Mid-sized warehouses want to move and stack pallets through the shift without a driver, in aisles laid out for hand-guided trucks. They need a driverless pallet stacker: a truck that finds its way, picks a pallet off the floor, sets it on a shelf and charges itself in pauses. When it is stuck or the network is down, a warehouse worker must be able to drive it away by hand.

The floors are dry, indoors and level where it stacks. Ramps join some halls. People walk in the same aisles.

The pallets are 1,200 x 1,000 mm, stand on nine feet and are entered from any side. The openings under the deck are 100 mm high and run from 70 to 370 mm either side of the middle. The charging stations are installed already: 24 V, 100 A, touching the truck's left side with power contacts 255 and 305 mm above the floor and a pilot contact at 332 mm.

| Need | Target or limit |
|---|---|
| Load | 1,400 kg, centred 600 mm from its rear face |
| Highest shelf beam | 2,200 mm |
| Doorways, mast down | 2,250 mm high |
| Length, width | at most 2,000 and 1,150 mm |
| Turning radius | at most 1,500 mm |
| Truck's own mass | at most 900 kg |
| Laden travel on the level, laden lift | at least 1.0 m/s and 100 mm/s |
| Ramps, load carried low | 5 % |
| Supply and duty | 24 V; 4 kW for travel and lift together; 8 h a day, charging in pauses |
| Safety | ISO 3691-4; on touching a person at 0.3 m/s, laden, it stops within 50 mm |
| Volume | 200 a year |
| Works cost | at most 15,000 euros, with all tooling paid off in the first year |

**Design reasoning**

Positions: x from the truck's middle, y rearward from the front of the mast, z up from the floor, in mm.

**1. What pallet and shelf ask of the forks**
A pallet on 100 mm feet over a 2,200 beam needs the forks at 2,300 plus clearance, so they rise to 2,500. To enter, their tops drop to 90. The load weighs 13.7 kN; 600 ahead of the heel it bends each fork with 4.1 kNm.

**2. Carrying 1.4 t on a 900 kg truck**
- A counterbalanced truck has 850 mm of length behind 1,150 mm forks. With its mass centred there it needs 1,400 x 600 / 425 = 1,980 kg merely to balance.
- Legs outside the pallet make the truck wider than 1,200.
- So the legs run under the forks. Their roller pins are at y -750 and the load's centre at -660, between the front and rear wheels. The price is a track of only 380 mm.

**3. Fork and leg in one 100 mm opening**
A solid fork 180 wide needs about 30 mm of thickness at 150 MPa. On a leg whose top is at 78 it would end at 108. Each fork is therefore an inverted channel, 180 x 60 x 6, that sinks over its 120 mm leg: 6 mm clear above it and 4.5 beside it.

Two S355 ribs, 15 thick, stiffen each fork. Just behind the heel, ribs and top tongue have I = 1.43 million mm4, so 4.1 kNm gives 124 MPa. Gussets round the corner.

Four 80 mm polyurethane rollers sit in pairs on rockers, so that both of a pair carry. Each leg takes about 7.1 kN. At y 10 its 120 x 60 box has I = 1.81 million mm4: 7.1 kN x 760 x 30 / I = 90 MPa.

**4. A 2,500 lift through a 2,250 doorway**
A single mast would have to reach the raised carriage, near 2,900. Two stages close to 1,930. All four posts are one S355 channel, 116 x 44 x 14, in which 87.5 mm rollers run with 0.5 mm play. At full height the load stands 827 ahead of the lifting line: 11.4 kNm over two posts of 69,300 mm3 is 82 MPa.

**5. Lifting without filling the middle**
One central ram would need a 57 mm bore and would stand where the power pack and control box belong. Two rams of 40 mm bore stand behind the posts. Two leaf chains double their 1,220 mm stroke.

- Force: 2 x (1,400 + about 116 kg of carriage) + about 131 kg of inner mast = 31 kN, or 33 with friction. Two pistons give 40 kN at 160 bar, 39 after seal friction.
- Speed: 8.7 L/min over 2,513 mm2 is 58 mm/s, so 115 at the forks. 33 kN x 0.058 m/s = 1.9 kW from a 2.5 kW motor.
- Chains: 7.4 kN each against 49 kN breaking load.
- Buckling: a raised ram is 2,714 long. A 35 mm rod of that free length buckles at 21 kN, against 20 kN at relief pressure. Each ram's head is therefore clamped to the top tie, which leaves 1,323 of free rod and 87 kN.

Burst valves in the ram bases hold the load if a hose fails.

**6. Turning about rollers that cannot steer**
The legs' rollers fix the turning centre on their own line. Two fixed driven wheels 1,090 behind it would scrub sideways. One 230 mm wheel that drives and steers through ±90° does not.

- Drive: 345 N of rolling resistance needs 40 Nm on the level; a 5 % ramp needs 164. The 1.5 kW motor through 28:1 gives 120 rated and 300 peak.
- Steering: turning on the spot takes about 0.6 x 7.3 kN x 75 / 4 = 82 Nm. The servo, through 300:1, is rated at 200 and turns the wheel at 60°/s.
- The motor stands still in a carrier inside the slewing ring, so its leads never twist.
- Casters 580 apart widen the rear support. They are sprung, so that a dip of up to 3 mm doesn't lift the drive wheel, and softly: pressed in by all 3 mm they take 0.6 kN each. At 2.1 kN each they would leave the drive wheel too little grip to stop on a touch.

**7. Stopping on a touch**
Three scanners watch the way. Forks under 300 hide the front one, so the truck then goes forks first at 0.3 m/s at most and, without a driver, only unladen. A foam bumper with 45 mm of travel wraps the rear and switches within its first 5. From 0.3 m/s the truck then rolls 15 mm before the brake bites and 24 more at 1.9 m/s². That needs about 3.9 kN at the tyre, which is what the 16 Nm brake gives through 28:1. It holds only while the drive wheel carries nearly all of the rear load.

A short tiller serves hand driving. Folded, it reaches about 185 behind the bumper, so hand driving is held to 0.3 m/s.

**8. Power and moving cables**
The stations settle 24 V. Travel, lift and steering can draw 180 + 130 + 45 = 355 A at once, so the 180 Ah lithium pack is rated for peaks of 400 A and fused at 355. The carriage's cable hangs in a drag chain between the posts. Hoses bend at 100 mm radius. Neither they nor the motors' leads move.

**9. Making 200 a year without heavy tooling**
Cost decides here: moulds and casting patterns for large parts would not pay off in a year.
- Chassis, legs, mast and carriage: laser-cut plate, sawn bar and channel, welded. Slots in the front wall locate the legs, and mortises in the deck the battery's rails.
- Covers and control box: thin sheet, laser-cut, with bent or rolled corners.
- Hood: vacuum-formed ABS with 4° draft. Mast pane: routed polycarbonate.
- Rams: honed tube and chromed shaft, with turned bases, heads, glands and pistons.
- Post heads: 175 mm pieces, milled apart and butt-welded, so no full post goes on a mill.
- Slewing ring: bedded in 1 mm of epoxy, which saves milling the welded chassis.
- Steering gears: turned and hobbed.
- Bought: gearbox, motors, slewing ring, mast rollers, casters, power pack, battery, sensors, controllers, tiller foot and head.

**Assembly**
1. Weld and coat the chassis with its outer mast, the inner mast, the carriage, the rams and the box.
2. Fit rockers, casters and scanners.
3. Bed the drive unit under the deck; add skirt, motor and servo.
4. Lower in the rams, then the inner mast with its carriage; add top rollers and drag chain.
5. Fit pane, lift chains, panel, top plate, hood, tiller and control box.
6. Lower the power pack through its hatch; slide in the battery; close the rear cover.

**Service**
- Battery: out to the rear after the cover, two plugs and two screws.
- Power pack: up through the hatch.
- Drive wheel: after the skirt's four screws. As it wears, 1 mm shims come out over the casters.

**Check against the brief**
- Load: to be tested. With its rear face at the heel, nominal stresses are 124 MPa or less in forks, legs and posts, and 205 in the carriage's lower bar if its ends are taken as free, against yield points of 235 in the fork shells, 345 in that bar and 355 elsewhere. Local peaks of about 145 MPa at the heel gussets are an estimate. Still to be worked out are the welds' fatigue and the post flanges' bending under the carriage rollers, at 13.7 x 742 / (2 x 345) = 14.7 kN each. The gussets hold the load 50 mm further out, which adds about 8 % in the forks.
- Shelf: met, 2,500 at the forks against 2,200 + 100.
- Doorway: met, 2,007 at the navigation laser, and 2,135 at the mast with the forks at 500, under 2,250.
- Length and width: met, 1,765 of 2,000 and 1,012 of 1,150 over the bumper; about 1,950 long with the tiller folded down.
- Turning radius: met, under 1,500: 1,361 to the bumper's corner without a driver, and about 1,490 by hand, over the tiller when it is folded right down. That is why its arm is only 160 long: one of 180 would bring it to about 1,510.
- Mass: met by estimate, 800 of 900 kg; to be weighed.
- Speeds: lift met, 115 mm/s against 100. Travel met, 1.28 m/s against 1.0, body first with the forks under 500, or forks first with them between 300 and 500; missed by hand, at 0.3 m/s, and forks first with them lower, where only a driver may take a load. Will that do for the buyer?
- Ramp: torque met for a short time, 164 Nm of 300 peak. That is over the rated 120, so the motor's heating has to be worked out for the longest ramp, which the buyer must name. The legs clear a crest of 4 x 18 / 1,090 = 6.6 %. Grip to be tested.
- Pallet and station contacts: met. The forks fill 100 to 280 of the openings' 70 to 370, 90 high under 100; the contacts sit at 255, 305 and 332 on the left.
- Supply: 24 V met; 4 kW met as rated motor power, 1.5 + 2.5 = 4.0, but missed as peak draw, (180 + 130) x 24 V = 7.4 kW. Which is meant? If the draw, the traction controller must hold travel to what the pump leaves, as the pump has only a contactor.
- 8 h a day: to be tested. 4.3 kWh allows 540 W on average before any charging.
- ISO 3691-4: missed until something senses a person ahead of the low forks; the rest to be tested.
- Stop within 50 mm: missed forks first, as the fork tips have no touch switch. Both need one within the forks' present length, with enough give for the stop, to be worked out: braking that way unloads the drive wheel. A load 1,200 deep stands at least 50 ahead of them, so laden and without a driver the truck goes forks first only with them over 300, where the front scanner sees. So far only the navigation computer keeps to that, as the pallet sensor reports to it alone; to bar it safely, the safety controller needs a load sensor of its own. At the bumper it is to be tested, and at risk: 44 mm from first touch with good grip, but about 47 if the casters take their full 0.6 kN each and a load against the gussets leaves 6.7 on the rear. Then 0.6 x (6.7 - 1.2) of grip and 0.35 of rolling resistance stop the truck; with casters that took 2.1 kN each it would need about 74. Casters shimmed more than 3 mm too low would meet their hard stops and take more, so their shims must be set with care. Whether the weight that braking throws onto the drive wheel keeps this within the bumper's 45 of travel is to be worked out, then tested. Body first down a 5 % ramp it is missed: the slope takes 1.1 of the 4.2 kN, so the truck needs about 52. That calls for a stronger brake, as far as the tyre grips, and a deeper bumper.
- Volume: the processes suit 200 a year.
- Works cost: not costed; to be worked out against 15,000 euros, tooling included. Laser-cut weldments, the formed hood, the bedded slewing ring and the bought drive serve it.

Weak spot: the narrow track. With the full load raised and 100 mm off centre, the truck is estimated to tip on a 5.4 % side slope. It stacks only on level floors and creeps at 0.3 m/s with its forks over 500. A tilt sensor on the electrical panel sees to that, by hand too: off the level, the safety controller bars lift and travel over 500. The casters' soft springs let the truck lean sooner, by up to 3 / 290 = 1 % before their hard stops hold it, so its side stability has to be worked out again and tested. The tilt that the sensor may allow follows from that.

The model that follows doesn't have the touch switches at the fork tips yet, nor the safety controller's load sensor, nor the stronger brake and deeper bumper for ramps. The truck can't be released without them, nor before its side stability is settled.

design.py (build123d, millimetres) builds the pieces and their assembly, and ends with product, the parts list, where each made piece names the folder of its shop programs. Its other words: bodies: what moves as one, the first standing still; joins: how the copies of a body hold; joints: a tree, each at 0 in the pose drawn; stops: copies that meet at the end of a range; couples: gears, screws, belts and cables; rolls: how it runs on the floor; cables: drawn only; order: each copy with the way it comes from, and how far; show: about six seconds of the product at work; along: threaded on before the wire is fixed; carries: the load of its use; yearly: how many are made in a year; spec: the ratings, loads, sizes and flows of such a product; drives: what moves each axis; tools: tool points with their payload; unit: two parts of one bought reducer or screw. Part 1 of 6:

FILE: design.py
"""Driverless pallet stacker: 1,400 kg, two-stage mast, forks over the legs, one steered drive wheel.

x runs across, y from the fork tips to the body (0 is the front of the outer posts), z up from the floor.
"""
import math

from build123d import *


UP, DOWN, LEFT, RIGHT, FRONT, BACK = (0, 0, 1), (0, 0, -1), (-1, 0, 0), (1, 0, 0), (0, -1, 0), (0, 1, 0)
SIDES = (-1, 1)  # copy 1 is on the left, copy 2 on the right
BASED = (Align.CENTER, Align.CENTER, Align.MIN)
PITCH = {3: 0.5, 4: 0.7, 5: 0.8, 6: 1, 8: 1.25, 10: 1.5, 12: 1.75}
CLEAR = {3: 3.4, 4: 4.5, 5: 5.5, 6: 6.6, 8: 9, 10: 11, 12: 13.5}
PACKING = 1.6  # washers fill the gap between a welded frame and what is screwed into it; one more or less takes up the frame's tolerance

# ---- Lift
FORK_LOW, FORK_TOP = 90, 400
FORK_HIGH = 2500
RAM_RESERVE = 15  # of the rams' stroke lies beyond the upper limit switch, and the pump runs down in it
RISE, STROKE = (FORK_TOP - FORK_LOW) / 2, (FORK_HIGH - FORK_LOW) / 2 + RAM_RESERVE  # of the inner mast: half of the forks'

# ---- Mast
POST_W, POST_D, POST_T = 44, 116, 14  # one channel for all four posts
OUTER_X, INNER_X = 400, 348  # backs of the webs
POST_FOOT, OUTER_TOP, INNER_L = 30, 1920, 1900
INNER_Y, INNER_Z = -18, POST_FOOT + RISE
INNER_GAP = INNER_X - POST_W  # half the opening between the inner posts
TRACK_Y, OUTER_TRACK_Y = INNER_Y + POST_D / 2, POST_D / 2
POST_HEAD_Z, TOP_ROLLER_Z = 1745, 1860
WELD_BEVEL = 12  # single bevel of 45 degrees on a root face of 2, for a full-penetration weld
FOOT_ROLLER_Z = 80
LIP_W, LIP_Z = 30, 135
LIP_LAND = 6  # behind the lip, for its 5 mm fillet weld
LIP_BEVEL = 6  # at 45 degrees, on the side of the track: the weld fills it and is dressed flush, clear of the top roller
LIP_BACK, TOP_ROLLER_Y = INNER_Y + POST_D - LIP_LAND, TRACK_Y - LIP_LAND
ROLLER_D, ROLLER_W, ROLLER_EDGE = 87.5, 26, 1.5
STUB_D, SPIGOT_D, SPIGOT_L, SHOULDER_D, SHOULDER_L, STUB_L = 35, 25, 5, 44, 6, 31  # the rollers stand 4.5 off the webs
PAD_D, PAD_T, PAD_STUD, PAD_KEY, PAD_PLAY = 24, 4, 14, 6, 0.25  # side pads, for a hexagon key to ISO 2936, set by 2.5 either way
PAD_WAY_D = 9  # with the forks at 400, holes in the webs let a key into the lower carriage pads and the top pads
PAD_Z = OUTER_X - POST_T - INNER_X - PAD_PLAY
SLOT_DEPTH, TOP_SINK_D = SPIGOT_L + 0.5, 27.2  # the top roller's seat in the web
SHIM_T, RING_W = 1, 20
CLIP_D, CLIP_GROOVE = 33, 1.6  # groove to DIN 471
RING_Z = SHOULDER_L + SHIM_T
CLIP_Z = RING_Z + RING_W
WEAR_PLUG_X, WEAR_PLUG_Z, WEAR_PLUG_L = 370, 1800, 25
HOOK_D, HOOK_Y, HOOK_Z = 25, 50, 1785  # the truck is hoisted by a hook in each post
TIE_H, TIE_T, TOP_TIE_Z, LOWER_TIE_Z = 50, 20, 1640, 825
TIE_BACK = POST_D + TIE_T
INNER_TIE_H, INNER_TIE_T, INNER_TIE_Z = 80, 10, 130
LIMIT_X, LIMIT_GAP = 330, 2
LIMIT_LEAD = 2.5  # the lower switch sees the inner tie so far before the rams bottom: down means forks under 95
LIMIT_Z = POST_FOOT + INNER_TIE_Z + LIMIT_LEAD, POST_FOOT + STROKE - RAM_RESERVE + INNER_TIE_Z + INNER_TIE_H
CROSSBAR_Z, CROSSBAR_T, CROSSBAR_D = 1825, 25, 60  # on the inner post
SHEAVE_Y, SHEAVE_Z, SHEAVE_D, SHEAVE_W, SHEAVE_BORE, BRACKET_T = 132, 1765, 100, 30, 62, 15
CHAIN_T, CHAIN_R, CHAIN_PITCH, CHAIN_LINKS, LINK_H = 16, 50, 15.875, 107, 14.5  # leaf chain BL534, an inner link at each end
SHEAVE_X = INNER_GAP - 4
CHAIN_X = SHEAVE_X - RING_Z - RING_W / 2
ANCHOR_D, ANCHOR_H, ANCHOR_L, ANCHOR_FLOOR, ANCHOR_PIN_Z, SPLIT_PIN_D, SPLIT_PIN_Z = 28, 30, 80, 13.5, 22.5, 3.2, -74
NUT_H, THIN_NUT_H = 10.8, 6
ANCHOR_SLOT, ANCHOR_FINGER, ANCHOR_PIN_HOLE, CHAIN_PIN_D = 5.2, 2.3, 6, 5.96  # clevis for the inner link of a BL534
PIN_GROOVE = ANCHOR_D / 2 + 0.3
HEAD_PLATE_T, HEAD_PLATE_Z = 20, 1670
GUARD_X, GUARD_H, GUARD_T, GUARD_Z = 322, 826, 5, 1254
STRIP_W, LOWER_STRIP_W, STRIP_T, STRIP_EDGE = 40, 46, 3, 12
GUARD_SCREW_X, GUARD_SCREW_Z, GUARD_TAP = (-303, 303), 1652, 11  # beside the box, where a key reaches them
LOWER_GUARD_SCREW_X, LOWER_GUARD_SCREW_Z = (-240, -35, 35, 240), 856
SIDE_GUARD_X, SIDE_GUARD_T = (310, 380), 3
DRAG_D, DRAG_Y, DRAG_TOP = 36, 72, 1750  # the carriage's drag chain hangs midway between the posts
DRAG_R, DRAG_LOOP_Z = 108, 495
DRAG_BRACKET_W, DRAG_BRACKET_H, DRAG_BRACKET_X, BRACKET_SHEET = 100, 92, 35, 3
DRAG_END, DRAG_END_H, DRAG_SCREW_X = 38, 44, 13
DRAG_BACK = DRAG_Y + DRAG_END / 2

# ---- Rams: a pair of single-acting rams behind the posts
RAM_X, RAM_HEAD_D = 355, 62
RAM_Y = TIE_BACK + RAM_HEAD_D / 2  # a set screw clamps each head against the top tie
ROD_D, BARREL_D, BORE_D = 35, 50, 40
HOSE_D, HOSE_R = 12, 100  # hose DN6 to EN 853, 225 bar, and its least bend
BASE_H, BASE_SPIGOT, SOCKET_D, PORT_Z = 40, 6, 20, 20
PORT_D, PORT_PITCH, PORT_CORE, PORT_L = 13.16, 1.337, 11.8, 13  # G1/4 to ISO 1179-1
PORT_FACE, PORT_FACE_W, PORT_SEAL_T, ELBOW_L = 22, 24, 2, 15
PORT_Y = PORT_FACE + PORT_SEAL_T
PISTON_H, PISTON_NECK, PISTON_STUD, ROD_TAP, OIL_WAY_D = 36, 20, 20, 24, 8
ROD_PILOT_D, ROD_PILOT_L, ROD_LEAD_IN, ROD_TIP_D = 20, 8, 3, 34
PISTON_ROOT = PISTON_H + PISTON_NECK + ROD_PILOT_L - 1  # of its stud
THRUST_T, FLOAT_D, FLOAT_SLEEVE_D, FLOAT_WASHER_T = 1.5, 20, 16, 3  # a rod's top floats 2 each way under the crossbar
FLOAT_SLEEVE_L = THRUST_T + CROSSBAR_T + 0.5  # ordered to the measured thickness of the lot's plate
SEAL_Z, SEAL_GROOVE_D, SEAL_GROOVE_W = 5, 32, 6.3  # piston seal 40 x 32 to ISO 5597
BAND_Z, BAND_GROOVE_D, BAND_W = 14, 37, 5.6  # for a split wear band, 1.5 thick
PISTON_Z = BASE_H + BASE_SPIGOT
GLAND_Z = PISTON_Z + PISTON_H + STROKE
GLAND_NOSE_D, GLAND_NOSE, GLAND_THREAD, GLAND_L, GLAND_COLLAR = 46, 34, 52, 64, 25
RAM_HEAD_L, RAM_HEAD_LAP, LEAD_IN, BREATHER_Z = 84, 8, 8, 14
BARREL_SPIGOT_D, BARREL_MOUTH_D, BARREL_LEAD_IN = 49.2, 41, 2
GUIDE_Z, GUIDE_GROOVE_D, GUIDE_W = (19, 66), 38, 9.7  # for the gland's two split guide bands, 1.5 thick
RAM_HEAD_Z = GLAND_Z + GLAND_L - RAM_HEAD_L
BARREL_L = RAM_HEAD_Z + RAM_HEAD_LAP - BASE_H
O_RING_Z, GROOVE_W = 12, 4.15  # in the gland
WIPER_Z, WIPER_D, WIPER_W, WIPER_MOUTH_D, WIPER_H = 82, 43, 5, 40.5, 8  # housing 35 x 43 to ISO 6195, type A: it opens for the wiper's lip

# ---- Carriage and forks, from the top of the forks
HEEL_Y, FORK_L, FORK_W, FORK_H, FORK_T, FORK_R, FORK_X = -60, 1150, 180, 60, 6, 8, 190
NOSE_L, NOSE_W, NOSE_H, SINK_D = 150, 110, 32, 9.2
RIB_T, RIB_X, RIB_TOP, HEEL_H, HEEL_RUN = 15, 72, 6.8, 72, (200, 380)  # a rib's top edge lies in the shell's bend
TONGUE_L, GUSSET_L, GUSSET_H, GUSSET_TOE, GUSSET_R = 48, 50, 36, 4, 30
TONGUE_X = RIB_X - RIB_T / 2
PLATE_T, PLATE_KNEE, PLATE_LIP, PLATE_SLANT = 8, 358, 48, 45
CHEEK_X, CHEEK_T, CHEEK_H, CHEEK_BACK = 296, 15, 395, 64
PLATE_X = CHEEK_X - CHEEK_T
CARRIAGE_ROLLER_Z = (25, 370)
BAR, BAR_Y, BAR_Z = 40, 4, (50, 280)
LUG_T, LUG_W, LUG_Y, LUG_Z = 20, 36, (36, 97), 160
CAMERA_Z, CAMERA_X, PALLET_SENSOR_Z, TIP_SENSOR_Y = -34, 48, 22, (-125, -105)
WIRE_X, WIRE_Y, DRAW_WIRE_Z, DRAW_WIRE_EARS = 70, 64, 52, 42
SPLITTER_EARS = 58
CHAIN_SPAN = 2 * (INNER_Z + SHEAVE_Z - ANCHOR_PIN_Z) - HEAD_PLATE_Z - HEAD_PLATE_T - FORK_TOP - LUG_Z - LUG_T + math.pi * CHAIN_R
ANCHOR_RISE = (CHAIN_SPAN - CHAIN_LINKS * CHAIN_PITCH) / 2  # of a new chain; the nuts draw it down as it wears
OVERRUN = (12, 20)  # the rams end the lift; the end stops stand so far beyond it, below and above, and only keep the carriage in the mast
END_STOP_Z = (FORK_LOW - POST_FOOT + CARRIAGE_ROLLER_Z[0] - ROLLER_D / 2 - 9 - OVERRUN[0],
              FORK_LOW - POST_FOOT + CARRIAGE_ROLLER_Z[1] + ROLLER_D / 2 + 9 + STROKE + OVERRUN[1])

# ---- Legs: the truck stacks on level floors, and takes ramps up to 5 % with its forks under 500; under the legs it clears a crest of 6.5 %
LEG_W, LEG_Z, LEG_H, LEG_BAR_T, LEG_PLATE_T = 120, 18, 60, 15, 12
LEG_TIP, LEG_OPENING, LEG_NOSE_L, LEG_NOSE_H = -880, -645, 20, 30
LEG_GAP = LEG_W - 2 * LEG_BAR_T
HAUNCH_Y, HAUNCH_Z, HAUNCH_R = 10, 150, 150
LOAD_D, LOAD_W, AXLE_Y = 80, 70, -750
TANDEM, ROCKER_T, ROCKER_R, ROCKER_TAIL, ROCKER_SWING = 52, 8, 18, 115, 4
AXLE_D, AXLE_END_D, PIN_D, BUSH_D = 20, 18, 20, 23
SPRING_PIN_D, SPRING_PIN_L, SPRING_PIN_Z = 6, 50, 22
LEG_BAR_X = (LEG_W - LEG_BAR_T) / 2
LOAD_BEARING_D, LOAD_BEARING_W, AXLE_COLLAR_D = 47, 14, 25  # 6204
BEARING_SEAT = LOAD_W / 2 - LOAD_BEARING_W
ROCKER_X = LOAD_W / 2 + 1 + ROCKER_T / 2

# ---- Chassis behind the mast
WALL_T, SIDE_T, SIDE_BACK, BODY_X, BODY_BACK, BODY_TOP, CORNER_R = 8, 6, 380, 398, 503, 875, 98
WALL_BACK, BAY_X, BAY_BACK, BAY_R = POST_D + WALL_T, BODY_X - SIDE_T, BODY_BACK - SIDE_T, CORNER_R - SIDE_T
SILL_D, SILL_T = 70, 25
LEG_BACK = WALL_BACK + SILL_D
DECK_T, DECK_TOP, FOOT_PLATE_Z, FOOT_PLATE_X = 12, 360, 200, 205
BED_T = 1  # the slewing ring is bedded in epoxy, as the welded chassis is too large to have its seat milled
DECK_Z = DECK_TOP - DECK_T
ROD_L = POST_FOOT + CROSSBAR_Z - DECK_TOP - PISTON_Z - PISTON_H - PISTON_NECK - THRUST_T
SKIRT_Z, SKIRT_APRON, SKIRT_Y, SKIRT_BACK, SKIRT_R = (30, 115), 150, 300, 489, 74
SKIRT_BLOCK_T, SKIRT_PACKING, SKIRT_SCREW_Y, SKIRT_SCREW_PITCH = 40, 2, 318, 46
SKIRT_X = BODY_X + SKIRT_BLOCK_T + SKIRT_PACKING
BUMPER_T, BUMPER_H, BUMPER_Y, BUMPER_Z = 60, 80, 335, 75  # pressed in by all its 45 of travel, it still stands outside the scanners and their ears
BUMPER_SCREW_X, BUMPER_SCREW_Y, BUMPER_TAP = (-300, -120, 120, 300), 400, 12
COVER_T, COVER_Y, COVER_SCREW_Y, COVER_SCREW_Z = 1.5, 355, 368, (250, 540, 830)
COVER_Z = FOOT_PLATE_Z + DECK_T + 1
VENT_X, VENT_Z, VENT_PITCH, VENT_COUNT = (-160, 0, 160), 380, 20, 8
LEDGE, LEDGE_H, LEDGE_Y, TOP_SCREW_Y = 30, 15, 228, (245, 360)
TOP_T, TOP_Y, LID_T, LID_Y = 8, 278, 3, 150
HATCH_X, LID_LAP, LID_SCREW_Y = (-98, 264), 19, 255  # the power pack lifts out through the hatch
TOP_Z, LEDGE_X = BODY_TOP - TOP_T, BAY_X - LEDGE / 2
CASTER_X, CASTER_Y, CASTER_D, CASTER_TRAIL, CASTER_HOLES, CASTER_TRAVEL, CASTER_WEB_X = 290, 340, 125, 30, 80, 3, 215
CASTER_SHIM_T, CASTER_SHIMS, CASTER_PLATE = 1, 5, 104  # the casters are shimmed level with the drive wheel, and a shim comes out as it wears
CASTER_TOP = FOOT_PLATE_Z - CASTER_SHIMS * CASTER_SHIM_T
SCANNER_X, SCANNER_Y, SCANNER_EARS, SCANNER_PLUG = 404, 432, 48, (0, -30)  # two stand out at the rear corners and look along the flanks
FRONT_SCANNER_Y, WINDOW_W, WINDOW_Z, SCANNER_BRACKET_SCREW = 152, 130, (116, 214), (40, 232)  # the third looks out under the raised forks
BRACKET_HOLE_D, BRACKET_SINK_D = 5, 9  # its bracket's screws lie flush, as the inner tie passes them
# Ways for cables
DECK_WAY, CORNER_WAY, CHARGE_WAY, REAR_WAY, FOOT_WAY, LEG_WAY = (300, 305), (345, 420), (-171, 270), (-150, 476), (LIMIT_X, 170), (154, 290)
LARGE_WAY_D, SMALL_WAY_D, SKIRT_WAY_X, SADDLE_X, SADDLE_Y, CABLE_TIE_Z = 30, 20, 210, 60, 460, (1050, 1450)
BATTERY_W, BATTERY_D, BATTERY_H, BATTERY_X, BATTERY_Y, BATTERY_TOE = 200, 234, 460, -286, 212, 20
RAIL_W, RAIL_T, RAIL_X, KEEPER_L, BATTERY_SCREW_Y = 15, 15, 45, 14, BATTERY_D + 14
TENON_L, TENON_H, TENON_Y = 30, 10, (40, 200)
PLUG_Y, PLUG_Z, PLUG_W, CHARGE_PLUG_Z, CHARGE_PLUG_W, PLUG_H = 395, 590, 70, 500, 50, 34
POLE_X, POLE_TOP, POLE_Z = 20, 32, 26
PACK_X, PACK_Y, PACK_Z, PACK_BOLT_X = 10, 184, 575, 30
PACK_HOLE_D, PACK_SINK_D = 11.5, 22.5  # the power pack's screws lie flush in the wall, as the inner tie passes them
CHARGE_Y, CHARGE_Z, CHARGE_POLES, CHARGE_PILOT, CHARGE_EARS = 255, 280, 25, 52, 65
PANEL_T, PANEL_Y, PANEL_X, PANEL_Z = 6, 282, (-175, 120, 378), (478, 660, 848)  # its right end reaches down beside the motor
PANEL_PILLARS = [(-150, 680), (-150, 814), (281, 615), (281, 814)]
HUB_X, HUB_Y, HUB_EARS = 290, 365, 92
LAMP_Y, LAMP_Z = 205, 850
SOCKET_X, SOCKET_Y, SOCKET_SIZE, SOCKET_HOLES = -202, 195, (165, 70, 85), 120
# Units on the panel: x and z of the middle, width, height, depth
PANEL_UNITS = {"fuse": (-130, 747, 80, 60, 55), "traction": (0, 752, 170, 140, 55), "module": (130, 786, 70, 90, 55), "isolator": (210, 786, 70, 90, 55),
               "logic fuse": (281, 766, 26, 44, 30), "contactor": (347, 786, 60, 90, 55), "branches": (240, 678, 130, 60, 55),
               "steering": (185, 556, 110, 120, 55), "tilt": (345, 540, 36, 40, 30)}
WALL_UNITS = {"charging": (-140, 470, 60, 90, 55)}  # likewise, on the back of the front wall
HANDLE_Z, HANDLE_DISH_D = 5, 72  # the isolator's handle, over its middle

# ---- Drive and steering
DRIVE_Y, WHEEL_D, WHEEL_W, WHEEL_PCD = 340, 230, 75, 90
HELICAL, BEVEL, LAYSHAFT_X = 4, 7, -75
GEAR_Z, GEAR_W, GEAR_BORE, MODULE, GEAR_TEETH, PINION_TEETH, PINION_W, BACKLASH = 297, 23, 200, 2.5, 114, 19, 24, 0.2
SLEW_D, SLEW_BORE, SLEW_RACE, SLEW_BALL_D, SLEW_H, SLEW_OUTER_PCD, SLEW_INNER_PCD = 260, 160, 208, 6, 25, 238, 186
SLEW_PILOT, GEAR_RECESS_D, GEAR_RECESS = 168, SLEW_D + 0.1, 3  # the inner ring centres in the deck, the outer one in the gear
SLEW_Z = GEAR_Z + GEAR_W - GEAR_RECESS
PINION_ANGLE, PINION_R = 30, MODULE * (GEAR_TEETH + PINION_TEETH) / 2
PINION_X, PINION_Y = PINION_R * math.cos(math.radians(PINION_ANGLE)), DRIVE_Y + PINION_R * math.sin(math.radians(PINION_ANGLE))
PILOT_D, SERVO_HOLES, ANGLE_HOLES, SERVO_SHAFT_D, ANGLE_SHAFT_D = 56, 70, 54, 20, 10
STOP_R, STOP_D, STOP_ANGLE, STOP_Z = 160, 20, 103, 285
MOTOR_Z, MOTOR_D, MOTOR_L, MOTOR_PCD, BRAKE_H, BRAKE_PCD, ENCODER_EARS = 316, 150, 223, 126, 45, 84, 36
MOTOR_PILOT_D, CARRIER_D, CARRIER_BORE, CARRIER_FLANGE, CARRIER_FLOOR = 80, 208, 152, 10, 12

# ---- Hood and tiller
HOOD_T, HOOD_H, HOOD_DRAFT, HOOD_EDGE, HUMP_H, HUMP_TOP, HUMP_FOOT = 3, 100, 4, 22, 160, 175, 255
HOOD_Z = BODY_TOP + 0.5
HOOD_SCREW, HOOD_HOLE, SLEEVE_L, SLEEVE_T, PILLAR_D, PILLAR_HOLE = (345, 330), 8, 3.2, 1.5, 20, 23
TILLER_X, TILLER_Y, TILLER_Z, TILLER_HOLES = 40, 410, 1037, 90
TILLER_WAY_D, FOOT_LEAD_X, FOOT_LEAD_WAY_D = 25, 28, 14
FOLD_Z, ARM_Z, ARM_L, ARM_W, ARM_D, ARM_T = 75, 108, 160, 60, 40, 5
TILLER_HEAD_Z, TILLER_HEAD_W, ARM_SCREW_X, ARM_SCREW_Z = 213, 430, 15, 25

# ---- Control box, from the middle of its lower front edge
BOX_X, BOX_H, BOX_R, BOX_Y, BOX_Z = 262, 330, 16, 150, 1545
BOX_D, BOX_T, BOX_LID_T, BOX_SCREW_Y = 310, 2, 3, (235, 275)
BOX_STRIP, BOX_STRIP_T, BOX_LID_SCREW_Z = 20, 6, (40, 160, 280)
MOUNT_Y, MOUNT_T, MOUNT_SIZE, MOUNT_HOLES = 12, 5, (460, 290), (430, 260)
ANTENNA_X, ANTENNA_Y = 195, 42
BEACON_Y, BEACON_D, BEACON_H, BEACON_PCD = 130, 68, 65, 40
HAT_W, HAT_D, HAT_H, HAT_FOOT, HAT_T, HAT_HOLES = 105, 90, 30, 25, 3, (80, 120)
LOOP_GLAND = (70, 160)  # (x, z) in the front
HARNESS_GLAND, BUTTON = (56, 85), (170, 55)  # (y, z) in the sides
HARNESS_Y, HARNESS_Z = BOX_Y + HARNESS_GLAND[0], BOX_Z + HARNESS_GLAND[1]
LOOP_D, LOOP_REACH, HARNESS_D, GROMMET_D = 6, 140, 17, 12.5
PANEL_HOLE, KEY_X, DISPLAY_Z, DISPLAY_SIZE, DISPLAY_HOLES = 22.5, 170, 95, (170, 110), (190, 130)
MODE_Z = 165
LASER_X, LASER_Y = 45, 251
LASER_PLUG_D, LASER_PLUG_L, LASER_PLUG_Z, LASER_SOCKET_L = 15, 45, 3, 12  # M12 x 1 to IEC 61076-2-101
LASER_RISE, LASER_PCD, SHELF_D, SHELF_DROP = 20, 60, 96, 28  # the laser scans 15 over the beacon
BOARD_SIZE, BOARD_HOLES, BOARD_T, BOARD_AT, BOARD_RISE = (120, 80), (110, 70), 1.6, (100, 82), 12
BOARD_PLUGS = {"supply": (40, -32), "bus": (40, 32), "harness": (-28, -32), "beacon": (-42, 32), "sounder": (-31, 32)}
# Units on the mounting plate: x and z of the middle, width, height, depth
BOX_UNITS = {"computer": (-110, 222, 180, 110, 55), "safety": (150, 235, 100, 80, 55),
             "radio": (-150, 85, 80, 60, 28), "converter": (-40, 85, 100, 60, 32), "terminals": (196, 92, 36, 70, 66)}

# ---- Load
PALLET, PALLET_Y, PALLET_DECK, PALLET_FOOT = (1200, 1000), -630, 40, 100  # on the floor it leaves 10 over the lowered forks
CARTON, CARTON_Y = (360, 600, 250), -590


# ---------------------------------------------------------------- sketches and tools that many pieces share
def outline(*corners, plane=Plane.XY):
    """A closed sketch through corners (u, v) or (u, v, radius)."""
    with BuildSketch(plane) as sketch:
        with BuildLine():
            Polyline(*[corner[:2] for corner in corners], close=True)
        make_face()
        for u, v, radius in (corner for corner in corners if len(corner) == 3):
            fillet(sketch.vertices().sort_by_distance((u, v, 0))[0], radius)
    return sketch.sketch


def both_sides(*corners):
    """The corners of a right half, and those of its mirror image."""
    return [*corners, *[(-u, *rest) for u, *rest in reversed(corners)]]


def folded(path, thickness, radius, plane=Plane.XY):
    """The section of bent sheet whose middle follows path, with that inside radius."""
    points, flanks = [Vector(*p) for p in path], {1: [], -1: []}
    ways = [(b - a).normalized() for a, b in zip(points, points[1:])]
    for point, before, after in zip(points, [ways[0], *ways], [*ways, ways[-1]]):
        mitre, turn = Vector(UP).cross(before + after) / (1 + before.dot(after)), before.cross(after).Z
        for side, flank in flanks.items():
            corner = point + mitre * (side * thickness / 2)
            flank.append((corner.X, corner.Y) if abs(turn) < 1e-6 else (corner.X, corner.Y, radius + thickness * (turn * side < 0)))
    return outline(*flanks[1], *reversed(flanks[-1]), plane=plane)


def profile(*corners):
    """The half section (radius, z) of a round piece."""
    return outline(*corners, plane=Plane.XZ)


def facing(point, way):
    """A place whose z axis points that way: a screw's head, or a hole's mouth."""
    return Plane(origin=point, x_dir=BACK if way[0] else RIGHT, z_dir=way).location


def polar(radius, angle, centre=(0, 0)):
    return centre[0] + radius * math.cos(math.radians(angle)), centre[1] + radius * math.sin(math.radians(angle))


def circle_of(pcd, count, start=0.0, centre=(0, 0)):
    return [polar(pcd / 2, start + k * 360 / count, centre) for k in range(count)]


def grid_of(width, height, centre=(0, 0)):
    return [(centre[0] + u * width / 2, centre[1] + v * height / 2) for v in SIDES for u in SIDES]


def holes(d, points, plane=Plane.XY, depth=100):
    """Holes through the piece that is being built, square to plane."""
    with Locations(*[plane.location * Pos(*point) for point in points]):
        Cylinder(d / 2, 2 * depth, mode=Mode.SUBTRACT)


def core_depth(d, depth):
    """How deep the tap drill's full diameter goes for a blind thread."""
    return depth + 3 * PITCH[d]


def tapped(d, depth, places):
    """Blind threads, each with its tap drill's hole and point."""
    core, floor = (d - PITCH[d]) / 2, core_depth(d, depth)
    with BuildPart() as tool:
        revolve(profile((0, 0), (d / 2, 0), (d / 2, -depth), (core, -depth), (core, -floor), (0, -floor - 0.6 * core)), Axis.Z)
    with Locations(*places):
        add(tool.part, mode=Mode.SUBTRACT)


def round_bar(d, start, end, at=(0, 0), plane=Plane.XY, mode=Mode.ADD):
    """A cylinder square to plane, from start to end."""
    with Locations(plane.location * Pos(*at, start)):
        Cylinder(d / 2, end - start, align=BASED, mode=mode)


def slab(x, y, z, radius=0, mode=Mode.ADD):
    """A block between the limits x, y and z, its upright edges rounded."""
    with BuildSketch(Plane.XY.offset(min(z))) as plan:
        with Locations((sum(x) / 2, sum(y) / 2)):
            Rectangle(abs(x[1] - x[0]), abs(y[1] - y[0]))
        if radius:
            fillet(plan.vertices(), radius)
    extrude(plan.sketch, amount=abs(z[1] - z[0]), mode=mode)


def about(size, middle=0):
    return middle - size / 2, middle + size / 2


def teeth(count):
    """The outline of a spur gear: 20 degree involutes, a tooth on +x."""
    pitch = MODULE * count / 2
    base, root, tip = pitch * math.cos(math.radians(20)), pitch - 1.25 * MODULE, pitch + MODULE

    def half_tooth(radius):
        angle = math.acos(min(base / radius, 1))
        return math.degrees((math.pi * MODULE / 2 - BACKLASH) / (2 * pitch) + math.tan(math.radians(20)) - math.radians(20) - math.tan(angle) + angle)

    radii = [root + (tip - root) * k / 6 for k in range(7)]
    rising, falling = ([polar(r, side * half_tooth(r)) for r in radii] for side in SIDES)
    with BuildLine() as tooth:
        Spline(*rising)
        ThreePointArc(rising[-1], (tip, 0), falling[-1])
        Spline(*falling)
        ThreePointArc(falling[0], polar(root, 180 / count), polar(root, 360 / count - half_tooth(root)))
    return Face(Wire([edge.rotate(Axis.Z, k * 360 / count) for k in range(count) for edge in tooth.edges()]))


# ---------------------------------------------------------------- chassis and legs
STOP_PLACES = [polar(STOP_R, -90 + side * STOP_ANGLE, (0, DRIVE_Y)) for side in SIDES]
DECK_WAYS = [DECK_WAY, CORNER_WAY, CHARGE_WAY]
SKIRT_SCREW_Z = about(SKIRT_SCREW_PITCH, BUMPER_Z)
LID_SCREWS = [(x + side * (LID_LAP + 1) / 2, LID_SCREW_Y) for x, side in zip(HATCH_X, SIDES)]
SCANNER_BRACKET_HOLES = [(side * SCANNER_BRACKET_SCREW[0], SCANNER_BRACKET_SCREW[1]) for side in SIDES]
PACK_HOLES = [(PACK_X + side * PACK_BOLT_X, PACK_Z) for side in SIDES]


def sill_bar(length):
    with BuildPart() as sill:
        slab(about(length), (0, SILL_D), (0, SILL_T))
    return sill.part


def make_sill():
    """Between the legs."""
    return sill_bar(2 * FORK_X - LEG_W)


def make_sill_end():
    """From a leg to its side plate."""
    return sill_bar(BAY_X - FORK_X - LEG_W / 2)


def make_leg_bar():
    """One flank of a leg: it deepens toward the wall, runs through it unbroken and rises behind it to the deck."""
    top = LEG_Z + LEG_H
    with BuildPart() as bar:
        extrude(outline((LEG_TIP, LEG_Z + 8, 6), (LEG_TIP + 45, LEG_Z), (LEG_BACK, LEG_Z), (LEG_BACK, DECK_Z), (WALL_BACK, DECK_Z), (WALL_BACK, HAUNCH_Z),
                        (POST_D, HAUNCH_Z), (HAUNCH_Y, top, HAUNCH_R), (LEG_TIP + 60, top, 60), (LEG_TIP, top - 12, 8), plane=Plane.YZ),
                amount=LEG_BAR_T / 2, both=True)
        holes(PIN_D, [(AXLE_Y, LOAD_D / 2)], Plane.YZ)
        holes(SMALL_WAY_D, [LEG_WAY], Plane.YZ)
        holes(SPRING_PIN_D, [(0, AXLE_Y)])
    return bar.part


def make_leg_plate():
    with BuildPart() as plate:
        slab(about(LEG_GAP), (0, LEG_BACK - LEG_PLATE_T - LEG_OPENING), (0, LEG_PLATE_T))
    return plate.part


def make_leg_back():
    """Closes a leg's upright to a box."""
    with BuildPart() as back:
        slab(about(LEG_GAP), (-LEG_PLATE_T, 0), (0, DECK_Z - LEG_Z))
    return back.part


def make_leg_nose():
    with BuildPart() as nose:
        slab(about(LEG_GAP), (0, LEG_NOSE_L), (0, LEG_NOSE_H))
    return nose.part


def make_front_wall():
    outer, inner = LEG_W / 2 + 0.5, LEG_GAP / 2 - 0.5
    notch = both_sides((-inner, LEG_Z + LEG_H), (-inner, HAUNCH_Z), (-outer, HAUNCH_Z), (-outer, LEG_Z))
    with BuildPart() as wall:
        slab(about(2 * BAY_X), (0, WALL_T), (LEG_Z, LOWER_TIE_Z))
        for side in SIDES:
            extrude(outline(*[(side * FORK_X + x, z) for x, z in notch], plane=Plane.XZ), amount=WALL_T, dir=BACK, mode=Mode.SUBTRACT)
        extrude(outline(*both_sides(*[(WINDOW_W / 2, z, 6) for z in WINDOW_Z]), plane=Plane.XZ), amount=WALL_T, dir=BACK, mode=Mode.SUBTRACT)
        holes(12, [(LIMIT_X, LIMIT_Z[0])], Plane.XZ)  # M12 x 1
        holes(SMALL_WAY_D, [(WIRE_X, DRAW_WIRE_Z)], Plane.XZ)
        holes(5, [*[(WIRE_X + side * DRAW_WIRE_EARS, DRAW_WIRE_Z) for side in SIDES], *WALL_UNIT_HOLES], Plane.XZ)
        holes(4, SCANNER_BRACKET_HOLES, Plane.XZ)
        with Locations(*[facing((x, 0, z), FRONT) for x, z in PACK_HOLES]):
            CounterSinkHole(PACK_HOLE_D / 2, PACK_SINK_D / 2, WALL_T, counter_sink_angle=90)
    return wall.part


def make_scanner_bracket():
    """Holds the front scanner in the wall's window."""
    front, shelf = POST_D - BRACKET_SHEET / 2, FOOT_PLATE_Z + BRACKET_SHEET / 2
    with BuildPart() as bracket:
        extrude(folded([(front, SCANNER_BRACKET_SCREW[1] + 12), (front, shelf), (FRONT_SCANNER_Y + 43, shelf)], BRACKET_SHEET, BRACKET_SHEET, Plane.YZ),
                amount=SCANNER_EARS + 10, both=True)
        with Locations(*[facing((x, POST_D - BRACKET_SHEET, z), FRONT) for x, z in SCANNER_BRACKET_HOLES]):
            CounterSinkHole(BRACKET_HOLE_D / 2, BRACKET_SINK_D / 2, BRACKET_SHEET, counter_sink_angle=90)
        holes(CLEAR[5], row(2, 2 * SCANNER_EARS, FRONT_SCANNER_Y), Plane.XY.offset(shelf))
        holes(16, [(0, FRONT_SCANNER_Y - SCANNER_PLUG[1])], Plane.XY.offset(shelf))
    return bracket.part


def side_plate(*more_holes):
    with BuildPart() as plate:
        extrude(outline((POST_D, LEG_Z), (SIDE_BACK - 40, LEG_Z), (SIDE_BACK, SKIRT_Z[0]), (SIDE_BACK, BODY_TOP), (POST_D, BODY_TOP), plane=Plane.YZ),
                amount=SIDE_T / 2, both=True)
        holes(6, [(COVER_SCREW_Y, z) for z in COVER_SCREW_Z], Plane.YZ)
        holes(12, [(LAMP_Y, LAMP_Z)], Plane.YZ)
        for d, points in more_holes:
            holes(d, points, Plane.YZ)
    return plate.part


def make_left_side_plate():
    """Also carries the charging contacts."""
    return side_plate((24, [(CHARGE_Y, CHARGE_Z + side * CHARGE_POLES) for side in SIDES]), (14, [(CHARGE_Y, CHARGE_Z + CHARGE_PILOT)]),
                      (6, [(CHARGE_Y + side * CHARGE_EARS, CHARGE_Z) for side in SIDES]))


def make_right_side_plate():
    return side_plate()


def make_foot_plate():
    """Carries a caster, and a scanner under an ear that guards it; turned over, it serves on the left."""
    leg, ear = FORK_X + LEG_W / 2, Plane(Pos(SCANNER_X, SCANNER_Y) * Rot(0, 0, -45))
    with BuildPart() as plate:
        extrude(outline((leg, WALL_BACK), (BAY_X, WALL_BACK), (BAY_X, BAY_BACK, BAY_R), (FOOT_PLATE_X + 50, BAY_BACK, 20), (FOOT_PLATE_X, CASTER_Y + 70, 40),
                        (FOOT_PLATE_X, LEG_BACK), (leg, LEG_BACK)), amount=DECK_T / 2, both=True)
        extrude(outline(*both_sides((SCANNER_EARS + 10, -60, 5), (SCANNER_EARS + 10, 42, 36)), plane=ear), amount=DECK_T / 2, both=True)
        slab((BAY_X, 2 * BAY_X), (WALL_BACK, SIDE_BACK + 2), about(DECK_T), mode=Mode.SUBTRACT)
        holes(10, grid_of(CASTER_HOLES, CASTER_HOLES, (CASTER_X, CASTER_Y)))
        holes(5, row(2, 2 * SCANNER_EARS, 0), ear)
        holes(16, [SCANNER_PLUG], ear)
        holes(SMALL_WAY_D, [FOOT_WAY])
    return plate.part


def make_caster_web():
    """Stands on a foot plate over the caster, and takes its load to deck and side plate; turned over, it serves on the left."""
    half, snipe = (DECK_Z - FOOT_PLATE_Z - DECK_T) / 2, 10
    with BuildPart() as web:
        extrude(outline((CASTER_WEB_X, -half), (BAY_X - snipe, -half), (BAY_X, snipe - half), (BAY_X, half - snipe), (BAY_X - snipe, half), (CASTER_WEB_X, half),
                        plane=Plane.XZ), amount=WALL_T / 2, both=True)
    return web.part


def make_caster_shim():
    with BuildPart() as shim:
        slab(about(CASTER_PLATE), about(CASTER_PLATE), (0, CASTER_SHIM_T), 10)
        holes(CLEAR[10], grid_of(CASTER_HOLES, CASTER_HOLES))
    return shim.part


def make_deck():
    with BuildPart() as deck:
        extrude(outline(*both_sides((BAY_X, WALL_BACK), (BAY_X, BAY_BACK, BAY_R))), amount=DECK_T, dir=UP)
        holes(SLEW_PILOT + 0.4, [(0, DRIVE_Y)])
        holes(CLEAR[10], circle_of(SLEW_INNER_PCD, 8, 22.5, (0, DRIVE_Y)))
        holes(PILOT_D, [(side * PINION_X, PINION_Y) for side in SIDES])
        holes(8, grid_of(SERVO_HOLES, SERVO_HOLES, (PINION_X, PINION_Y)))
        holes(5, grid_of(ANGLE_HOLES, ANGLE_HOLES, (-PINION_X, PINION_Y)))
        holes(5, [point for side in SIDES for point in ((HUB_X + side * HUB_EARS, HUB_Y), (side * SADDLE_X, SADDLE_Y))])
        holes(STOP_D + 0.4, STOP_PLACES)
        holes(SOCKET_D + 0.4, [(side * RAM_X, RAM_Y) for side in SIDES])
        holes(LARGE_WAY_D, DECK_WAYS)
        holes(SMALL_WAY_D, [REAR_WAY])
        with BuildSketch():  # mortises for the battery rails
            with Locations(*[(BATTERY_X + side * RAIL_X, BATTERY_Y + y) for side in SIDES for y in TENON_Y]):
                Rectangle(RAIL_W + 0.6, TENON_L + 0.6)
        extrude(amount=DECK_T, mode=Mode.SUBTRACT)
    return deck.part


def make_steering_stop():
    with BuildPart() as stop:
        Cylinder(STOP_D / 2, DECK_TOP - STOP_Z - 2, align=BASED)
    return stop.part


def make_battery_rail():
    """The battery slides along it until its toe is under the keeper at the front. Two tenons place it on the deck."""
    end, keeper = BATTERY_SCREW_Y + 16, RAIL_T + BATTERY_TOE + 0.5
    with BuildPart() as rail:
        extrude(outline((-KEEPER_L, 0), (end, 0), (end, RAIL_T - 4), (end - 8, RAIL_T), (0, RAIL_T), (0, keeper), (KEEPER_L, keeper + 2), (KEEPER_L, keeper + RAIL_T, 4),
                        (-KEEPER_L, keeper + RAIL_T, 8), plane=Plane.YZ), amount=RAIL_W / 2, both=True)
        for y in TENON_Y:
            slab(about(RAIL_W), about(TENON_L, y), (-TENON_H, 0))
        holes(8, [(0, BATTERY_SCREW_Y)])
    return rail.part


def make_ledge():
    with BuildPart() as ledge:
        slab(about(LEDGE), (0, SIDE_BACK - LEDGE_Y), (-LEDGE_H, 0))
        holes(8, [(0, y - LEDGE_Y) for y in TOP_SCREW_Y])
    return ledge.part


def rear_wrap(start, thickness, x, y, radius):
    """The plan of sheet that wraps round the rear corners; x, y and radius are of its inside."""
    return folded(both_sides((-x - thickness / 2, start), (-x - thickness / 2, y + thickness / 2)), thickness, radius)


def make_skirt_block():
    """Sets the skirt out from a side plate; its front is mitred so that it glances off. Turned over, it serves on the left."""
    with BuildPart() as block:
        extrude(outline((0, SKIRT_Y - SKIRT_BLOCK_T), (SKIRT_BLOCK_T, SKIRT_Y), (SKIRT_BLOCK_T, SIDE_BACK), (0, SIDE_BACK)), amount=BUMPER_H / 2, both=True)
        tapped(10, 21, [facing((SKIRT_BLOCK_T, SKIRT_SCREW_Y, z), RIGHT) for z in about(SKIRT_SCREW_PITCH)])
    return block.part


def make_skirt():
    """Carries the bumper and guards the drive wheel, and is screwed on so that the wheel can be changed; the scanners look out over its low ends."""
    back, middle = Plane.XZ.offset(-SKIRT_BACK), BUMPER_Z - SKIRT_Z[0]
    with BuildPart() as skirt:
        extrude(rear_wrap(SKIRT_Y, SIDE_T, SKIRT_X, SKIRT_BACK, SKIRT_R), amount=SKIRT_Z[1] - SKIRT_Z[0], dir=UP)
        extrude(outline(*both_sides((SKIRT_APRON + 20, SKIRT_Z[1] - SKIRT_Z[0]), (SKIRT_APRON, COVER_Z - SKIRT_Z[0] - 2, 10)), plane=back), amount=SIDE_T, dir=BACK)
        holes(CLEAR[10] + 1, [(SKIRT_SCREW_Y, z - SKIRT_Z[0]) for z in SKIRT_SCREW_Z], Plane.YZ, 2 * BODY_X)
        holes(CLEAR[6], [(BUMPER_SCREW_Y, middle)], Plane.YZ, 2 * BODY_X)
        holes(CLEAR[6], [(x, middle) for x in BUMPER_SCREW_X], back)
        holes(SMALL_WAY_D, [(SKIRT_WAY_X, middle)], back)
    return skirt.part


def make_rocker_plate():
    """Its tail lies between the leg's plates, which stop its swing."""
    reach = TANDEM + ROCKER_R
    with BuildPart() as plate:
        extrude(outline((-reach, -ROCKER_R, 15), (reach, -ROCKER_R, 10), (reach + 18, -2, 10), (ROCKER_TAIL, -2), (ROCKER_TAIL, ROCKER_R), (-reach, ROCKER_R, 15),
                        plane=Plane.YZ), amount=ROCKER_T / 2, both=True)
        holes(AXLE_END_D, [(side * TANDEM, 0) for side in SIDES], Plane.YZ)
        holes(BUSH_D, [(0, 0)], Plane.YZ)
    return plate.part


def stepped(*steps):
    """The half section of a shaft that is the same at both ends: (diameter, half length) from the middle out, the ends chamfered."""
    corners = [corner for (d, end), (next_d, _) in zip(steps, steps[1:]) for corner in ((d / 2, end), (next_d / 2, end))]
    d, end = steps[-1]
    corners += [(d / 2, end - 1), (d / 2 - 0.6, end), (0, end)]
    return profile(*[(r, -z) for r, z in reversed(corners)], *corners)


def make_roller_axle():
    """Seats for two 6204 bearings; the ends are pressed into the rocker plates."""
    with BuildPart() as axle:
        revolve(stepped((AXLE_COLLAR_D, BEARING_SEAT), (AXLE_D, LOAD_W / 2 + 1), (AXLE_END_D + 0.04, ROCKER_X + ROCKER_T / 2 - 0.5)), Axis.Z)
    return axle.part


def make_rocker_pin():
    """A spring pin through it and the outer leg bar keeps it from turning and walking out."""
    with BuildPart() as pin:
        revolve(stepped((PIN_D - 0.06, LEG_W / 2)), Axis.Z)
        holes(SPRING_PIN_D, [(0, LEG_BAR_X)], Plane.XZ)
    return pin.part


# ---------------------------------------------------------------- mast
def channel(side):
    """A post's section: the back of the web on x = 0, the flanges toward the middle."""
    return outline((0, 0), (0, POST_D), (-side * POST_W, POST_D), (-side * POST_W, POST_D - POST_T), (-side * POST_T, POST_D - POST_T),
                   (-side * POST_T, POST_T), (-side * POST_W, POST_T), (-side * POST_W, 0))


def make_outer_post():
    with BuildPart() as post:
        extrude(channel(-1), amount=POST_HEAD_Z - POST_FOOT, dir=UP)
        holes(PAD_WAY_D, [(y, FORK_TOP + CARRIAGE_ROLLER_Z[0] - POST_FOOT) for y in (TRACK_Y, POST_D - TRACK_Y)], Plane.YZ)  # one for each hand
    return post.part


def post_head(side):  # an outer post's top is milled apart and welded on, as the whole post is longer than the mill
    """The front flange is cut away for the top roller, whose stub drops into a slot inside the web and is screwed on flush.

    The weld fills the bevel from inside; its root is ground out and welded from outside, and it is ground flush and crack-tested.
    """
    length, roller = OUTER_TOP - POST_HEAD_Z, (TOP_ROLLER_Y, TOP_ROLLER_Z - POST_HEAD_Z)
    web, flange = -side * POST_T, POST_D - POST_T
    with BuildPart() as head:
        extrude(channel(side), amount=length, dir=UP)
        slab((-side * POST_T, -side * POST_W), (0, POST_T), (0, length), mode=Mode.SUBTRACT)
        extrude(outline((web, 0), (web + side * WELD_BEVEL, 0), (web, WELD_BEVEL), plane=Plane.XZ), amount=flange, dir=BACK, mode=Mode.SUBTRACT)
        extrude(outline((flange, 0), (flange + WELD_BEVEL, 0), (flange, WELD_BEVEL), plane=Plane.YZ.offset(web)), amount=POST_W, dir=(-side, 0, 0), mode=Mode.SUBTRACT)
        with Locations((web, flange)):
            Cone(WELD_BEVEL, 0, WELD_BEVEL, align=BASED, mode=Mode.SUBTRACT)
        with BuildSketch(Plane.YZ.offset(-side * POST_T)):
            with Locations((TOP_ROLLER_Y, length)):
                SlotCenterToCenter(2 * (OUTER_TOP - TOP_ROLLER_Z), SPIGOT_D, rotation=90)
        extrude(amount=SLOT_DEPTH, both=True, mode=Mode.SUBTRACT)
        with Locations(facing((0, *roller), (side, 0, 0))):
            CounterSinkHole(CLEAR[12] / 2, TOP_SINK_D / 2, POST_T, counter_sink_angle=90)
        holes(12, [(side * (WEAR_PLUG_X - OUTER_X), WEAR_PLUG_Z - POST_HEAD_Z)], Plane.XZ.offset(-POST_D), POST_T)
        holes(HOOK_D, [(HOOK_Y, HOOK_Z - POST_HEAD_Z)], Plane.YZ)
    return head.part


def make_left_post_head():
    return post_head(-1)


def make_right_post_head():
    return post_head(1)


def side_guard(side, *switches):
    """Closes the gap between an outer post and the pane from tie to tie, so that no finger reaches the inner mast."""
    (inner, outer), half = SIDE_GUARD_X, SIDE_GUARD_T / 2
    with BuildPart() as guard:
        extrude(folded([(side * outer, half), (side * (inner + half), half), (side * (inner + half), TIE_T - 0.5)], SIDE_GUARD_T, SIDE_GUARD_T),
                amount=TOP_TIE_Z - BODY_TOP, dir=UP)
        for z in switches:
            holes(12.5, [(side * LIMIT_X, z - BODY_TOP)], Plane.XZ)
    return guard.part


def make_left_side_guard():
    return side_guard(-1)


def make_right_side_guard():
    """Also holds the upper limit switch."""
    return side_guard(1, LIMIT_Z[1])


def inner_post(side):
    with BuildPart() as post:
        extrude(channel(side), amount=INNER_L, dir=UP)
        holes(SPIGOT_D, [(OUTER_TRACK_Y - INNER_Y, FOOT_ROLLER_Z)], Plane.YZ, POST_T)
        holes(12, [(POST_D / 2, z) for z in END_STOP_Z], Plane.YZ, POST_T)
        holes(PAD_WAY_D, [(POST_D / 2, FORK_TOP + CARRIAGE_ROLLER_Z[0] - INNER_Z), (TOP_ROLLER_Y - INNER_Y, TOP_ROLLER_Z - INNER_Z)], Plane.YZ, POST_T)
    return post.part


def make_left_inner_post():
    return inner_post(-1)


def make_right_inner_post():
    return inner_post(1)


def make_mast_lip():
    """Welded along an inner post, it reaches into the outer one and is the top roller's track; turned end for end, it serves on the left."""
    with BuildPart() as lip:
        Box(LIP_W, POST_T, INNER_L - LIP_Z)
        track = lip.faces().sort_by(Axis.Y)[0]
        chamfer(track.edges().sort_by(Axis.X)[0], LIP_BEVEL)
    return lip.part


def make_inner_tie():
    with BuildPart() as tie:
        slab(about(2 * INNER_X - 20), (0, INNER_TIE_T), (0, INNER_TIE_H))
    return tie.part


def make_top_tie():
    with BuildPart() as tie:
        slab(about(2 * OUTER_X), (0, TIE_T), (0, TIE_H))
        tapped(6, GUARD_TAP, [facing((x, TIE_T, GUARD_SCREW_Z - TOP_TIE_Z), BACK) for x in GUARD_SCREW_X])
        tapped(6, 14, [facing((side * DRAG_BRACKET_X, TIE_T / 2, TIE_H), UP) for side in SIDES])
    return tie.part


def make_lower_tie():
    with BuildPart() as tie:
        slab(about(2 * BAY_X), (0, TIE_T), (0, TIE_H))
        holes(6, [(x, LOWER_GUARD_SCREW_Z - LOWER_TIE_Z) for x in LOWER_GUARD_SCREW_X], Plane.XZ)  # M6
    return tie.part

def make_head_plate():
    """Holds a ram's head, a chain's fixed anchor and one side of the control box; turned over, it serves on the left."""
    half, back, inside = RAM_HEAD_D / 2 + 0.3, RAM_Y + RAM_HEAD_D / 2 + 20, BOX_X + PACKING
    with BuildPart() as plate:
        extrude(outline((inside, TIE_BACK), (OUTER_X, TIE_BACK), (OUTER_X, back, 20), (BOX_X + 45, back, 20), (BOX_X + 45, BOX_SCREW_Y[1] + 20, 15),
                        (inside, BOX_SCREW_Y[1] + 20)),
                amount=HEAD_PLATE_T / 2, both=True)
        with BuildSketch():
            with Locations((RAM_X, TIE_BACK)):
                SlotCenterToCenter(2 * (RAM_Y - TIE_BACK), 2 * half, rotation=90)
        extrude(amount=HEAD_PLATE_T, both=True, mode=Mode.SUBTRACT)
        holes(CLEAR[12], [(CHAIN_X, SHEAVE_Y + CHAIN_R)])
        round_bar(8, -back, -RAM_Y, (RAM_X, 0), Plane.XZ, Mode.SUBTRACT)  # M8, for the ram's clamp screw
        tapped(8, 18, [facing((inside, y, 0), LEFT) for y in BOX_SCREW_Y])
    return plate.part


def make_crossbar():
    """Joins the inner posts at the top; its ears reach round behind them to the piston rods."""
    behind, inside, ear = INNER_Y + POST_D, BOX_X + 8, 30
    with BuildPart() as bar:
        extrude(outline(*both_sides((INNER_GAP, INNER_Y), (INNER_GAP, behind), (INNER_X, behind), (INNER_X, POST_D + 6, 5), (RAM_X + ear, POST_D + 24, 10),
                                    (RAM_X + ear, RAM_Y + ear, 20), (inside, RAM_Y + ear, 20), (inside, INNER_Y + CROSSBAR_D, 20))), amount=CROSSBAR_T, dir=UP)
        holes(FLOAT_D, [(side * RAM_X, RAM_Y) for side in SIDES])
        holes(12, [(0, INNER_Y + CROSSBAR_D / 2)])  # M12, for the eye that lifts the inner mast in and out
    return bar.part


def make_sheave_bracket():
    behind, top = INNER_Y + POST_D - SHEAVE_Y, CROSSBAR_Z - SHEAVE_Z
    with BuildPart() as bracket:
        extrude(outline((behind, -45), (40, -30, 25), (40, top), (behind, top), plane=Plane.YZ), amount=BRACKET_T / 2, both=True)
        holes(SPIGOT_D, [(0, 0)], Plane.YZ)
    return bracket.part


def make_roller_stub():
    """The axle of a mast roller or a sheave: spigot, shoulder, seat and circlip groove."""
    spigot, seat = SPIGOT_D / 2 - 0.15, STUB_D / 2
    with BuildPart() as stub:
        revolve(profile((0, -SPIGOT_L), (spigot - 0.5, -SPIGOT_L), (spigot, 0.5 - SPIGOT_L), (spigot, 0), (SHOULDER_D / 2, 0), (SHOULDER_D / 2, SHOULDER_L),
                        (seat, SHOULDER_L), (seat, STUB_L - 0.8), (seat - 0.8, STUB_L), (0, STUB_L)), Axis.Z)
        revolve(profile((CLIP_D / 2, CLIP_Z), (seat + 1, CLIP_Z), (seat + 1, CLIP_Z + CLIP_GROOVE), (CLIP_D / 2, CLIP_Z + CLIP_GROOVE)), Axis.Z, mode=Mode.SUBTRACT)
        holes(12, [(0, 0)])  # M12, for the side pad and the top roller's bolt
    return stub.part


def make_side_pad():
    """Screws into a stub with thread lock, and takes the side thrust on the post's greased web; a hexagon key sets its play from either end."""
    top = PAD_T + PAD_STUD
    with BuildPart() as pad:
        revolve(profile((0, 0), (PAD_D / 2 - 1, 0), (PAD_D / 2, 1), (PAD_D / 2, PAD_T), (6, PAD_T), (6, top - 1), (5, top), (0, top)), Axis.Z)
        groove(4.7, 7, PAD_T, 3.15)  # thread relief
        hexagon(PAD_KEY, 0, top, Mode.SUBTRACT)
    return pad.part


def make_sheave():
    """A flanged chain roller with the N7 seat of a 3007 bearing."""
    half, seat, tread = SHEAVE_W / 2, (SHEAVE_BORE - 0.02) / 2, CHAIN_R - CHAIN_T / 2
    with BuildPart() as sheave:
        revolve(profile((seat - 3, -half), (SHEAVE_D / 2, -half), (SHEAVE_D / 2, half), (seat + 1, half), (seat, half - 1), (seat, -RING_W / 2),
                        (seat - 3, -RING_W / 2)), Axis.Z)
        revolve(profile((tread, 4 - half), (SHEAVE_D, 4 - half), (SHEAVE_D, half - 4), (tread, half - 4)), Axis.Z, mode=Mode.SUBTRACT)
    return sheave.part


def make_chain_anchor():
    """An M12 stud whose head has two slots for the chain's end link; a split pin keeps its nuts from running off."""
    with BuildPart() as anchor:
        revolve(profile((0, -ANCHOR_L), (5, -ANCHOR_L), (6, 1 - ANCHOR_L), (6, 0), (ANCHOR_D / 2, 0), (ANCHOR_D / 2, ANCHOR_H - 1), (ANCHOR_D / 2 - 1, ANCHOR_H),
                        (0, ANCHOR_H)), Axis.Z)
        for side in SIDES:
            slab(about(ANCHOR_SLOT, side * (ANCHOR_FINGER + ANCHOR_SLOT) / 2), about(2 * ANCHOR_D), (ANCHOR_FLOOR, ANCHOR_H), mode=Mode.SUBTRACT)
        holes(ANCHOR_PIN_HOLE, [(0, ANCHOR_PIN_Z)], Plane.YZ)
        holes(SPLIT_PIN_D, [(0, SPLIT_PIN_Z)], Plane.YZ)
    return anchor.part
